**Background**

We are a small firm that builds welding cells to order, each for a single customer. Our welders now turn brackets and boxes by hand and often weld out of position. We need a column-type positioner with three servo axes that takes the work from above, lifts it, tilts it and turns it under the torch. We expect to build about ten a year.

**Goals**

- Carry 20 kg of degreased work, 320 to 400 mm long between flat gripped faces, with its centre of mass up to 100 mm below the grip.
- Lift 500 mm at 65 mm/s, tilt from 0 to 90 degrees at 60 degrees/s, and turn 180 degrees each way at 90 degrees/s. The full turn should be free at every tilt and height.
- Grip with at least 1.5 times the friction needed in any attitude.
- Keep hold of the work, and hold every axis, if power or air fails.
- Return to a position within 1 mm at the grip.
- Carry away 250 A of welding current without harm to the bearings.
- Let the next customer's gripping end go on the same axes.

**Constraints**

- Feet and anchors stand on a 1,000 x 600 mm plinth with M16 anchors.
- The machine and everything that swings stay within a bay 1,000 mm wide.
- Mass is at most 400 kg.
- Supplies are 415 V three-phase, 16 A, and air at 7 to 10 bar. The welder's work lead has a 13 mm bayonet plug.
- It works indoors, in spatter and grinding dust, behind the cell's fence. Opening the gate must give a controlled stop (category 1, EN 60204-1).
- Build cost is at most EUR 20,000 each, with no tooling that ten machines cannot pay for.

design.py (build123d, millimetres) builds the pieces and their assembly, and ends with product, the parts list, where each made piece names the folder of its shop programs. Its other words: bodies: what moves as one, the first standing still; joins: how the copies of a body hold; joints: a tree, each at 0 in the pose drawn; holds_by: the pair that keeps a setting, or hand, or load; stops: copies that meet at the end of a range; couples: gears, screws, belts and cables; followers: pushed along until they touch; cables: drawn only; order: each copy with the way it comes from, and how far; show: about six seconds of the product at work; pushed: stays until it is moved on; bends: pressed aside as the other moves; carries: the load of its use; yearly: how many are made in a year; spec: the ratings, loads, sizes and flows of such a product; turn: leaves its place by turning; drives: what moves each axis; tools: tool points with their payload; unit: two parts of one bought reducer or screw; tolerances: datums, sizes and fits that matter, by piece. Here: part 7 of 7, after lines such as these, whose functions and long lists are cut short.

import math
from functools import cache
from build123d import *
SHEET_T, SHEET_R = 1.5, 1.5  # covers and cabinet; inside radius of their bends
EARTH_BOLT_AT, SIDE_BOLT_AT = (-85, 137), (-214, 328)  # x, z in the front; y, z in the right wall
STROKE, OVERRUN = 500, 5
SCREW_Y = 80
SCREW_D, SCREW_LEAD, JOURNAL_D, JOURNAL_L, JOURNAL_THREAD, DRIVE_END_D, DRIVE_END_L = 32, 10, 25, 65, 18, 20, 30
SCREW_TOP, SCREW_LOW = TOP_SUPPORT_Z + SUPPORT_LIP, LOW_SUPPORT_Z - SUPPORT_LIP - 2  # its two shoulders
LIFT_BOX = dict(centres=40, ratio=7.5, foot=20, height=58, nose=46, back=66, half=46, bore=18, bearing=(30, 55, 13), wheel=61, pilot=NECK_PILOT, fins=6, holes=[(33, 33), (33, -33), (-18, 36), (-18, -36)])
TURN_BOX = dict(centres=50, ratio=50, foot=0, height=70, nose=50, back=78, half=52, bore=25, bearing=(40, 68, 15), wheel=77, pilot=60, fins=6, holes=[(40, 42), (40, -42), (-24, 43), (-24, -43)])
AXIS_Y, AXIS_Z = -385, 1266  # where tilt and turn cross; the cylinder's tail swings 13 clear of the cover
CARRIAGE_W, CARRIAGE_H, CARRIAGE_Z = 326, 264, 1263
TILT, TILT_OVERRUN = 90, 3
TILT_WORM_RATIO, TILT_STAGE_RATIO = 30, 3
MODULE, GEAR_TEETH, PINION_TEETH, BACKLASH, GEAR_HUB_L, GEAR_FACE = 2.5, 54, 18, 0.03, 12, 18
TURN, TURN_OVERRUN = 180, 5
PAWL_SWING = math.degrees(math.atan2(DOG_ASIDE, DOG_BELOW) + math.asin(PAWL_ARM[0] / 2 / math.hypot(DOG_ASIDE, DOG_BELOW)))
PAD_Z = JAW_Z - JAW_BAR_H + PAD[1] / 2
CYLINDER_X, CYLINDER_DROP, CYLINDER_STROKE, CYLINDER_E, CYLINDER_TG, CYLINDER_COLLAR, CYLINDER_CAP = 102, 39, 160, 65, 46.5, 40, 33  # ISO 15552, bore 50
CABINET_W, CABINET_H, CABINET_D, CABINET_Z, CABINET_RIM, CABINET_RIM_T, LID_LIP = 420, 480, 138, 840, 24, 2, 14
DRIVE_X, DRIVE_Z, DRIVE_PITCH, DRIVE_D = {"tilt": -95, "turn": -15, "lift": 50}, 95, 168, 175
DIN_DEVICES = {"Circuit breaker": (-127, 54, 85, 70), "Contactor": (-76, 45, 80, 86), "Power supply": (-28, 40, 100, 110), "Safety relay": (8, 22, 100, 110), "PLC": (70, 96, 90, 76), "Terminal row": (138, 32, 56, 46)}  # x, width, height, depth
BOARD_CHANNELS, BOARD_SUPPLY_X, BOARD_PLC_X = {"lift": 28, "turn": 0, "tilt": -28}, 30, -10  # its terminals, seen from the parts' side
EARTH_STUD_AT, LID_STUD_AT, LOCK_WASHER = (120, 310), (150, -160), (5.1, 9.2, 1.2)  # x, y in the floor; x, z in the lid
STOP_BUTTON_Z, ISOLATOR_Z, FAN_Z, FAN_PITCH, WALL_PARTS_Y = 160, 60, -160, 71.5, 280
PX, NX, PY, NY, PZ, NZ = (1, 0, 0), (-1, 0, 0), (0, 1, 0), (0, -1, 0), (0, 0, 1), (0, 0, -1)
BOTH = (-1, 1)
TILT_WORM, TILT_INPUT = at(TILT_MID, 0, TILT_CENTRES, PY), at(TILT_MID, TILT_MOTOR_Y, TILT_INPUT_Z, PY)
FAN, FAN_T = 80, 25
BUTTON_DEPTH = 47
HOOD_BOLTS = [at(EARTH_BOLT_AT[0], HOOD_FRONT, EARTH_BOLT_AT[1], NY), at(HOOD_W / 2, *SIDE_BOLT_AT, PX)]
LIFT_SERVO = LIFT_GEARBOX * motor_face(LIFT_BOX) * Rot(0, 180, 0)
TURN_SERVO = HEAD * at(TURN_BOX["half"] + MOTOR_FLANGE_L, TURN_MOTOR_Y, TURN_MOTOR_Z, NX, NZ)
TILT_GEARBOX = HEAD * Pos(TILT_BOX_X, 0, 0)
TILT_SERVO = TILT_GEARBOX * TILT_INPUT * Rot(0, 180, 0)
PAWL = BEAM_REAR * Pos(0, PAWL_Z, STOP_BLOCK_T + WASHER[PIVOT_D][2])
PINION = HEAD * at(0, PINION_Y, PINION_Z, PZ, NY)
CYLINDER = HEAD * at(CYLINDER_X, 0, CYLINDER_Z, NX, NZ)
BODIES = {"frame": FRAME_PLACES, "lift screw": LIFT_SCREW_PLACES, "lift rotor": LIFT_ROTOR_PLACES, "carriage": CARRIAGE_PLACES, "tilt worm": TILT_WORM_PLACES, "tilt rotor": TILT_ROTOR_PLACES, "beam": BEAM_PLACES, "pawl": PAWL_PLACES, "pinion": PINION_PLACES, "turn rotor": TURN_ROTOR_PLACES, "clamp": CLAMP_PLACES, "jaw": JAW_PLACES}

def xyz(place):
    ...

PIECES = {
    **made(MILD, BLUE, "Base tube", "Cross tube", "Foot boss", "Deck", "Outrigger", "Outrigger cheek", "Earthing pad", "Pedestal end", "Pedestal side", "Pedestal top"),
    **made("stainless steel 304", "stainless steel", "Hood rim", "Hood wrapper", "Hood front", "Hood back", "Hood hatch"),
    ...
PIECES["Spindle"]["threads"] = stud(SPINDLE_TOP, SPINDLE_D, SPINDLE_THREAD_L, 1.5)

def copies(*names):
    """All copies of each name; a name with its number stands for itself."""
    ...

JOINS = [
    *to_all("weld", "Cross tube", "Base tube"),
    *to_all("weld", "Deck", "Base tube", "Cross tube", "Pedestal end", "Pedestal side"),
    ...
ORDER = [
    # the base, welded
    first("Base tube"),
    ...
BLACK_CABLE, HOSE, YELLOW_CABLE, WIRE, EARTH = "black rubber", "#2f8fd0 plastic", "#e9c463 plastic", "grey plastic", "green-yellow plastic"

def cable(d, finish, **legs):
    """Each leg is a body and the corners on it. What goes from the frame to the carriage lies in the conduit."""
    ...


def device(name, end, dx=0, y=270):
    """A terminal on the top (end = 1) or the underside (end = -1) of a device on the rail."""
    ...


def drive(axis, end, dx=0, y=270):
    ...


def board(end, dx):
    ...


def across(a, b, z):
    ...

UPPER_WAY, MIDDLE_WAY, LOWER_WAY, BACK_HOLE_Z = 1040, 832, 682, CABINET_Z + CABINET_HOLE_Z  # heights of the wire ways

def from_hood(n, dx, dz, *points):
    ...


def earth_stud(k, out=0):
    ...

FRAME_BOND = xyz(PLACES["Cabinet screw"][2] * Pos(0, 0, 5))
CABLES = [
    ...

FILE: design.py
    cable(5, WIRE, frame=across(device("Circuit breaker", -1, -15, 250), device("Power supply", -1, -10, 250), LOWER_WAY)),
    *[cable(6, WIRE, frame=across(device("Contactor", 1, 14 * k - 14, 292 - 12 * k), drive(axis, -1, -35 * (k == 0), 305 - 20 * k), MIDDLE_WAY - 10)) for k, axis in enumerate(DRIVE_X)],
    *[cable(4, WIRE, frame=across(device("Power supply", 1, dx, y), device(name, 1, 0, y), MIDDLE_WAY - 10)) for name, dx, y in (("Safety relay", 0, 315), ("PLC", -10, 240))],
    cable(4, WIRE, frame=[device("Power supply", -1, 0, 300), (DIN_DEVICES["Power supply"][0], 300, LOWER_WAY), (FAN_T + SHEET_T - CABINET_W / 2, WALL_PARTS_Y, CABINET_Z + FAN_Z)]),
    cable(4, WIRE, frame=[(BUTTON_DEPTH - CABINET_W / 2, WALL_PARTS_Y, CABINET_Z + STOP_BUTTON_Z), (-147, WALL_PARTS_Y, CABINET_Z + STOP_BUTTON_Z), (-147, 258, MIDDLE_WAY + 14), (8, 258, MIDDLE_WAY + 14), device("Safety relay", 1, 0, 258)]),
    cable(4, WIRE, frame=across(device("Safety relay", -1, 0, 310), device("Contactor", -1, 10, 290), LOWER_WAY + 6)),
    cable(5, WIRE, frame=across(device("Safety relay", 1, -6, 268), device("PLC", 1, -34, 268), MIDDLE_WAY - 8)),
    *[cable(6, WIRE, frame=across(drive(a, 1, -10, 385), drive(b, 1, 10, 385), UPPER_WAY)) for a, b in (("lift", "turn"), ("turn", "tilt"))],
    cable(4, WIRE, frame=across(device("Safety relay", 1, 0, 240), board(-1, BOARD_SUPPLY_X), MIDDLE_WAY + 16)),
    cable(4, WIRE, frame=across(device("PLC", 1, 35, 250), board(-1, BOARD_PLC_X), MIDDLE_WAY + 8)),
    *[cable(4, WIRE, frame=across(board(1, BOARD_CHANNELS[axis]), drive(axis, 1, 18, 232 + 6 * k), UPPER_WAY - 14 + 6 * k)) for k, axis in enumerate(reversed(DRIVE_X))],
    cable(5, "#6a3d9a plastic", frame=across(device("PLC", 1, 20, 288), drive("lift", -1, 5, 320), MIDDLE_WAY)),
    *[cable(5, "#6a3d9a plastic", frame=across(drive(a, -1, -12, 331), drive(b, -1, 12, 331), MIDDLE_WAY + 6)) for a, b in (("lift", "turn"), ("turn", "tilt"))],
    *[cable(4, WIRE, frame=across(device("Safety relay", 1, 0, y), drive(axis, -1, dx, y), MIDDLE_WAY + 12)) for axis, dx, y in zip(DRIVE_X, (20, -6, 20), (248, 298, 276))],
    cable(4, EARTH, frame=across(device("Terminal row", -1, 10, 236), earth_stud(0), LOWER_WAY)),
    cable(4, EARTH, frame=[earth_stud(0), earth_stud(0, 50), (LID_STUD_AT[0], EARTH_STUD_AT[1], CABINET_Z + LID_STUD_AT[1]), earth_stud(1)]),
    cable(4, EARTH, frame=[earth_stud(0), (*EARTH_STUD_AT, FRAME_BOND[2]), (FRAME_BOND[0] + 25, 250, FRAME_BOND[2]), FRAME_BOND]),
    cable(4, EARTH, frame=from_hood(6, 0, 0, HOOD_BOLTS[0] * Pos(0, 0, -16), (EARTH_BOLT_AT[0], -315, EARTH_BOLT_AT[1])) + [(60, 305, 645), earth_stud(0, 20), earth_stud(0)]),
]

TILT_AXIS = [0, AXIS_Y, AXIS_Z]
GEAR_RATIO = GEAR_TEETH / PINION_TEETH

product = {
    "name": "Three-axis servo welding positioner",
    "yearly": 10,
    "pieces": PIECES,
    "bodies": {body: copies(*places) for body, places in BODIES.items()},
    "joins": JOINS,
    # The adapter is screwed to its block, both dowel holes are drilled and reamed through the pair, and the two are marked and stay together.
    "tolerances": {"together": [["Bearing block", "Gearbox adapter"]]},
    "joints": [
        {"name": "lift", "type": "slide", "on": "frame", "moves": "carriage", "at": [0, SCREW_Y, CARRIAGE_Z], "axis": [0, 0, 1], "range": [-STROKE - OVERRUN, OVERRUN]},
        {"name": "tilt", "type": "hinge", "on": "carriage", "moves": "beam", "at": TILT_AXIS, "axis": [-1, 0, 0], "range": [-TILT_OVERRUN, TILT + TILT_OVERRUN]},
        # The turned clamp sweeps 436 round the tilt axis. Below lift -420, where that reaches the hood, the controller tilts only at turn 0.
        {"name": "turn", "type": "hinge", "on": "beam", "moves": "clamp", "at": TILT_AXIS, "axis": [0, 0, 1], "range": [-TURN - TURN_OVERRUN, TURN + TURN_OVERRUN]},
        {"name": "pawl", "type": "hinge", "on": "beam", "moves": "pawl", "at": xyz(PAWL), "axis": [0, 1, 0], "range": [-PAWL_SWING, PAWL_SWING], "holds_by": ["Pawl spring washer-1", "Stop pawl-1"]},
        {"name": "grip", "type": "slide", "on": "clamp", "moves": "jaw", "at": xyz(CYLINDER), "axis": [1, 0, 0], "range": [0, CYLINDER_STROKE]},
        {"name": "lift screw", "type": "hinge", "on": "frame", "moves": "lift screw", "at": [0, SCREW_Y, SCREW_TOP], "axis": [0, 0, 1]},
        {"name": "lift rotor", "type": "hinge", "on": "frame", "moves": "lift rotor", "at": xyz(LIFT_SERVO), "axis": [0, 1, 0]},
        {"name": "tilt worm", "type": "hinge", "on": "carriage", "moves": "tilt worm", "at": xyz(TILT_GEARBOX * TILT_WORM), "axis": [0, 1, 0]},
        {"name": "tilt rotor", "type": "hinge", "on": "carriage", "moves": "tilt rotor", "at": xyz(TILT_SERVO), "axis": [0, 1, 0]},
        {"name": "pinion", "type": "hinge", "on": "beam", "moves": "pinion", "at": xyz(PINION), "axis": [0, 0, 1]},
        {"name": "turn rotor", "type": "hinge", "on": "beam", "moves": "turn rotor", "at": xyz(TURN_SERVO), "axis": [1, 0, 0]},
    ],
    "stops": [
        {"joint": "lift", "at": -STROKE - OVERRUN, "between": ["Nut bracket-1", "Buffer-1"]},
        {"joint": "lift", "at": OVERRUN, "between": ["Nut bracket-1", "Buffer-3"]},
        {"joint": "tilt", "at": -TILT_OVERRUN, "between": ["Stop dog-1", "Tilt stop-1"]},
        {"joint": "tilt", "at": TILT + TILT_OVERRUN, "between": ["Stop dog-2", "Tilt stop-2"]},
        *[{"joint": "turn", "at": s * (TURN + TURN_OVERRUN), "between": ["Stop pawl-1", stop]} for s, stop in zip(BOTH, copies("Pawl stop"))],
        *[{"joint": "pawl", "at": s * PAWL_SWING, "between": ["Stop pawl-1", stop]} for s, stop in zip(BOTH, copies("Pawl stop"))],
        {"joint": "grip", "at": 0, "between": ["Piston rod-1", "Cylinder body-1"]},
        {"joint": "grip", "at": CYLINDER_STROKE, "between": ["Piston rod-1", "Cylinder body-1"]},
    ],
    "followers": [{"joint": "pawl", "between": ["Stop pawl-1", "Home dog-1"], "pushed": True}],
    "bends": [[bristles, "Saddle-1"] for bristles in copies("Brush bristles")],
    "couples": [
        {"follows": "lift screw", "drive": "lift", "ratio": -360 / SCREW_LEAD, "between": ["Ball screw-1", "Ball nut-1"], "unit": True},
        {"follows": "lift rotor", "drive": "lift screw", "ratio": LIFT_BOX["ratio"], "between": ["Lift gearbox worm-1", "Lift gearbox wheel-1"], "unit": True},
        {"follows": "tilt worm", "drive": "tilt", "ratio": TILT_WORM_RATIO, "between": ["Tilt gearbox worm-1", "Tilt gearbox wheel-1"], "unit": True},
        {"follows": "tilt rotor", "drive": "tilt worm", "ratio": -TILT_STAGE_RATIO, "between": ["Tilt gearbox pinion-1", "Tilt gearbox worm-1"], "unit": True},
        {"follows": "pinion", "drive": "turn", "ratio": -GEAR_RATIO, "between": ["Pinion shaft-1", "Spindle gear-1"]},
        {"follows": "turn rotor", "drive": "pinion", "ratio": TURN_BOX["ratio"], "between": ["Turn gearbox worm-1", "Turn gearbox wheel-1"], "unit": True},
    ],
    # Rated: motor torque x ratio x efficiency (0.85 and 0.9 on the lift, 0.65 on the tilt, 0.6 on the turn); the drives limit the peak to twice that.
    # The clamp pulls at the regulator's 6.5 bar; at the 6 bar from which it may lift, it pulls 990.
    "drives": [
        {"joint": "lift", "by": ["Lift servo case-1", "Lift servo rotor-1"], "rated": 4500, "peak": 9000, "speed": 65, "brake": True},
        {"joint": "tilt", "by": ["Tilt servo case-1", "Tilt servo rotor-1"], "rated": 280, "peak": 560, "speed": 60, "brake": True},
        {"joint": "turn", "by": ["Turn servo case-1", "Turn servo rotor-1"], "rated": 110, "peak": 220, "speed": 90, "brake": True},
        {"joint": "grip", "by": ["Cylinder body-1", "Piston rod-1"], "rated": 1070, "peak": 1070, "speed": 200},
    ],
    "tools": [{"on": "Clamp plate-1", "at": [0, AXIS_Y, AXIS_Z + PAD_Z], "payload_kg": 20}],
    "cables": CABLES,
    "order": ORDER,
    "show": [
        {"move": {"lift": -350}, "seconds": 1.2},
        {"move": {"grip": 120}, "seconds": 0.6},
        {"move": {"lift": -60}, "seconds": 1},
        {"move": {"tilt": 60}, "seconds": 1},
        {"move": {"turn": -150}, "seconds": 1.6},
        {"move": {"tilt": 0, "turn": 0}, "seconds": 1.6},
    ],
    "carries": [{"on": copies("Jaw pad", "Fixed pad"), "newtons": 200}],
    # It stands by itself, and is anchored by four M16 studs through its outriggers before it works
    "spec": {
        "grams": 290000,
        "volts": 415,
        "watts": 2500,
        "loads": [{"on": pad, "newtons": 535, "way": list(way)} for name, way in (("Fixed pad", PX), ("Jaw pad", NX)) for pad in copies(name)],
    },
}
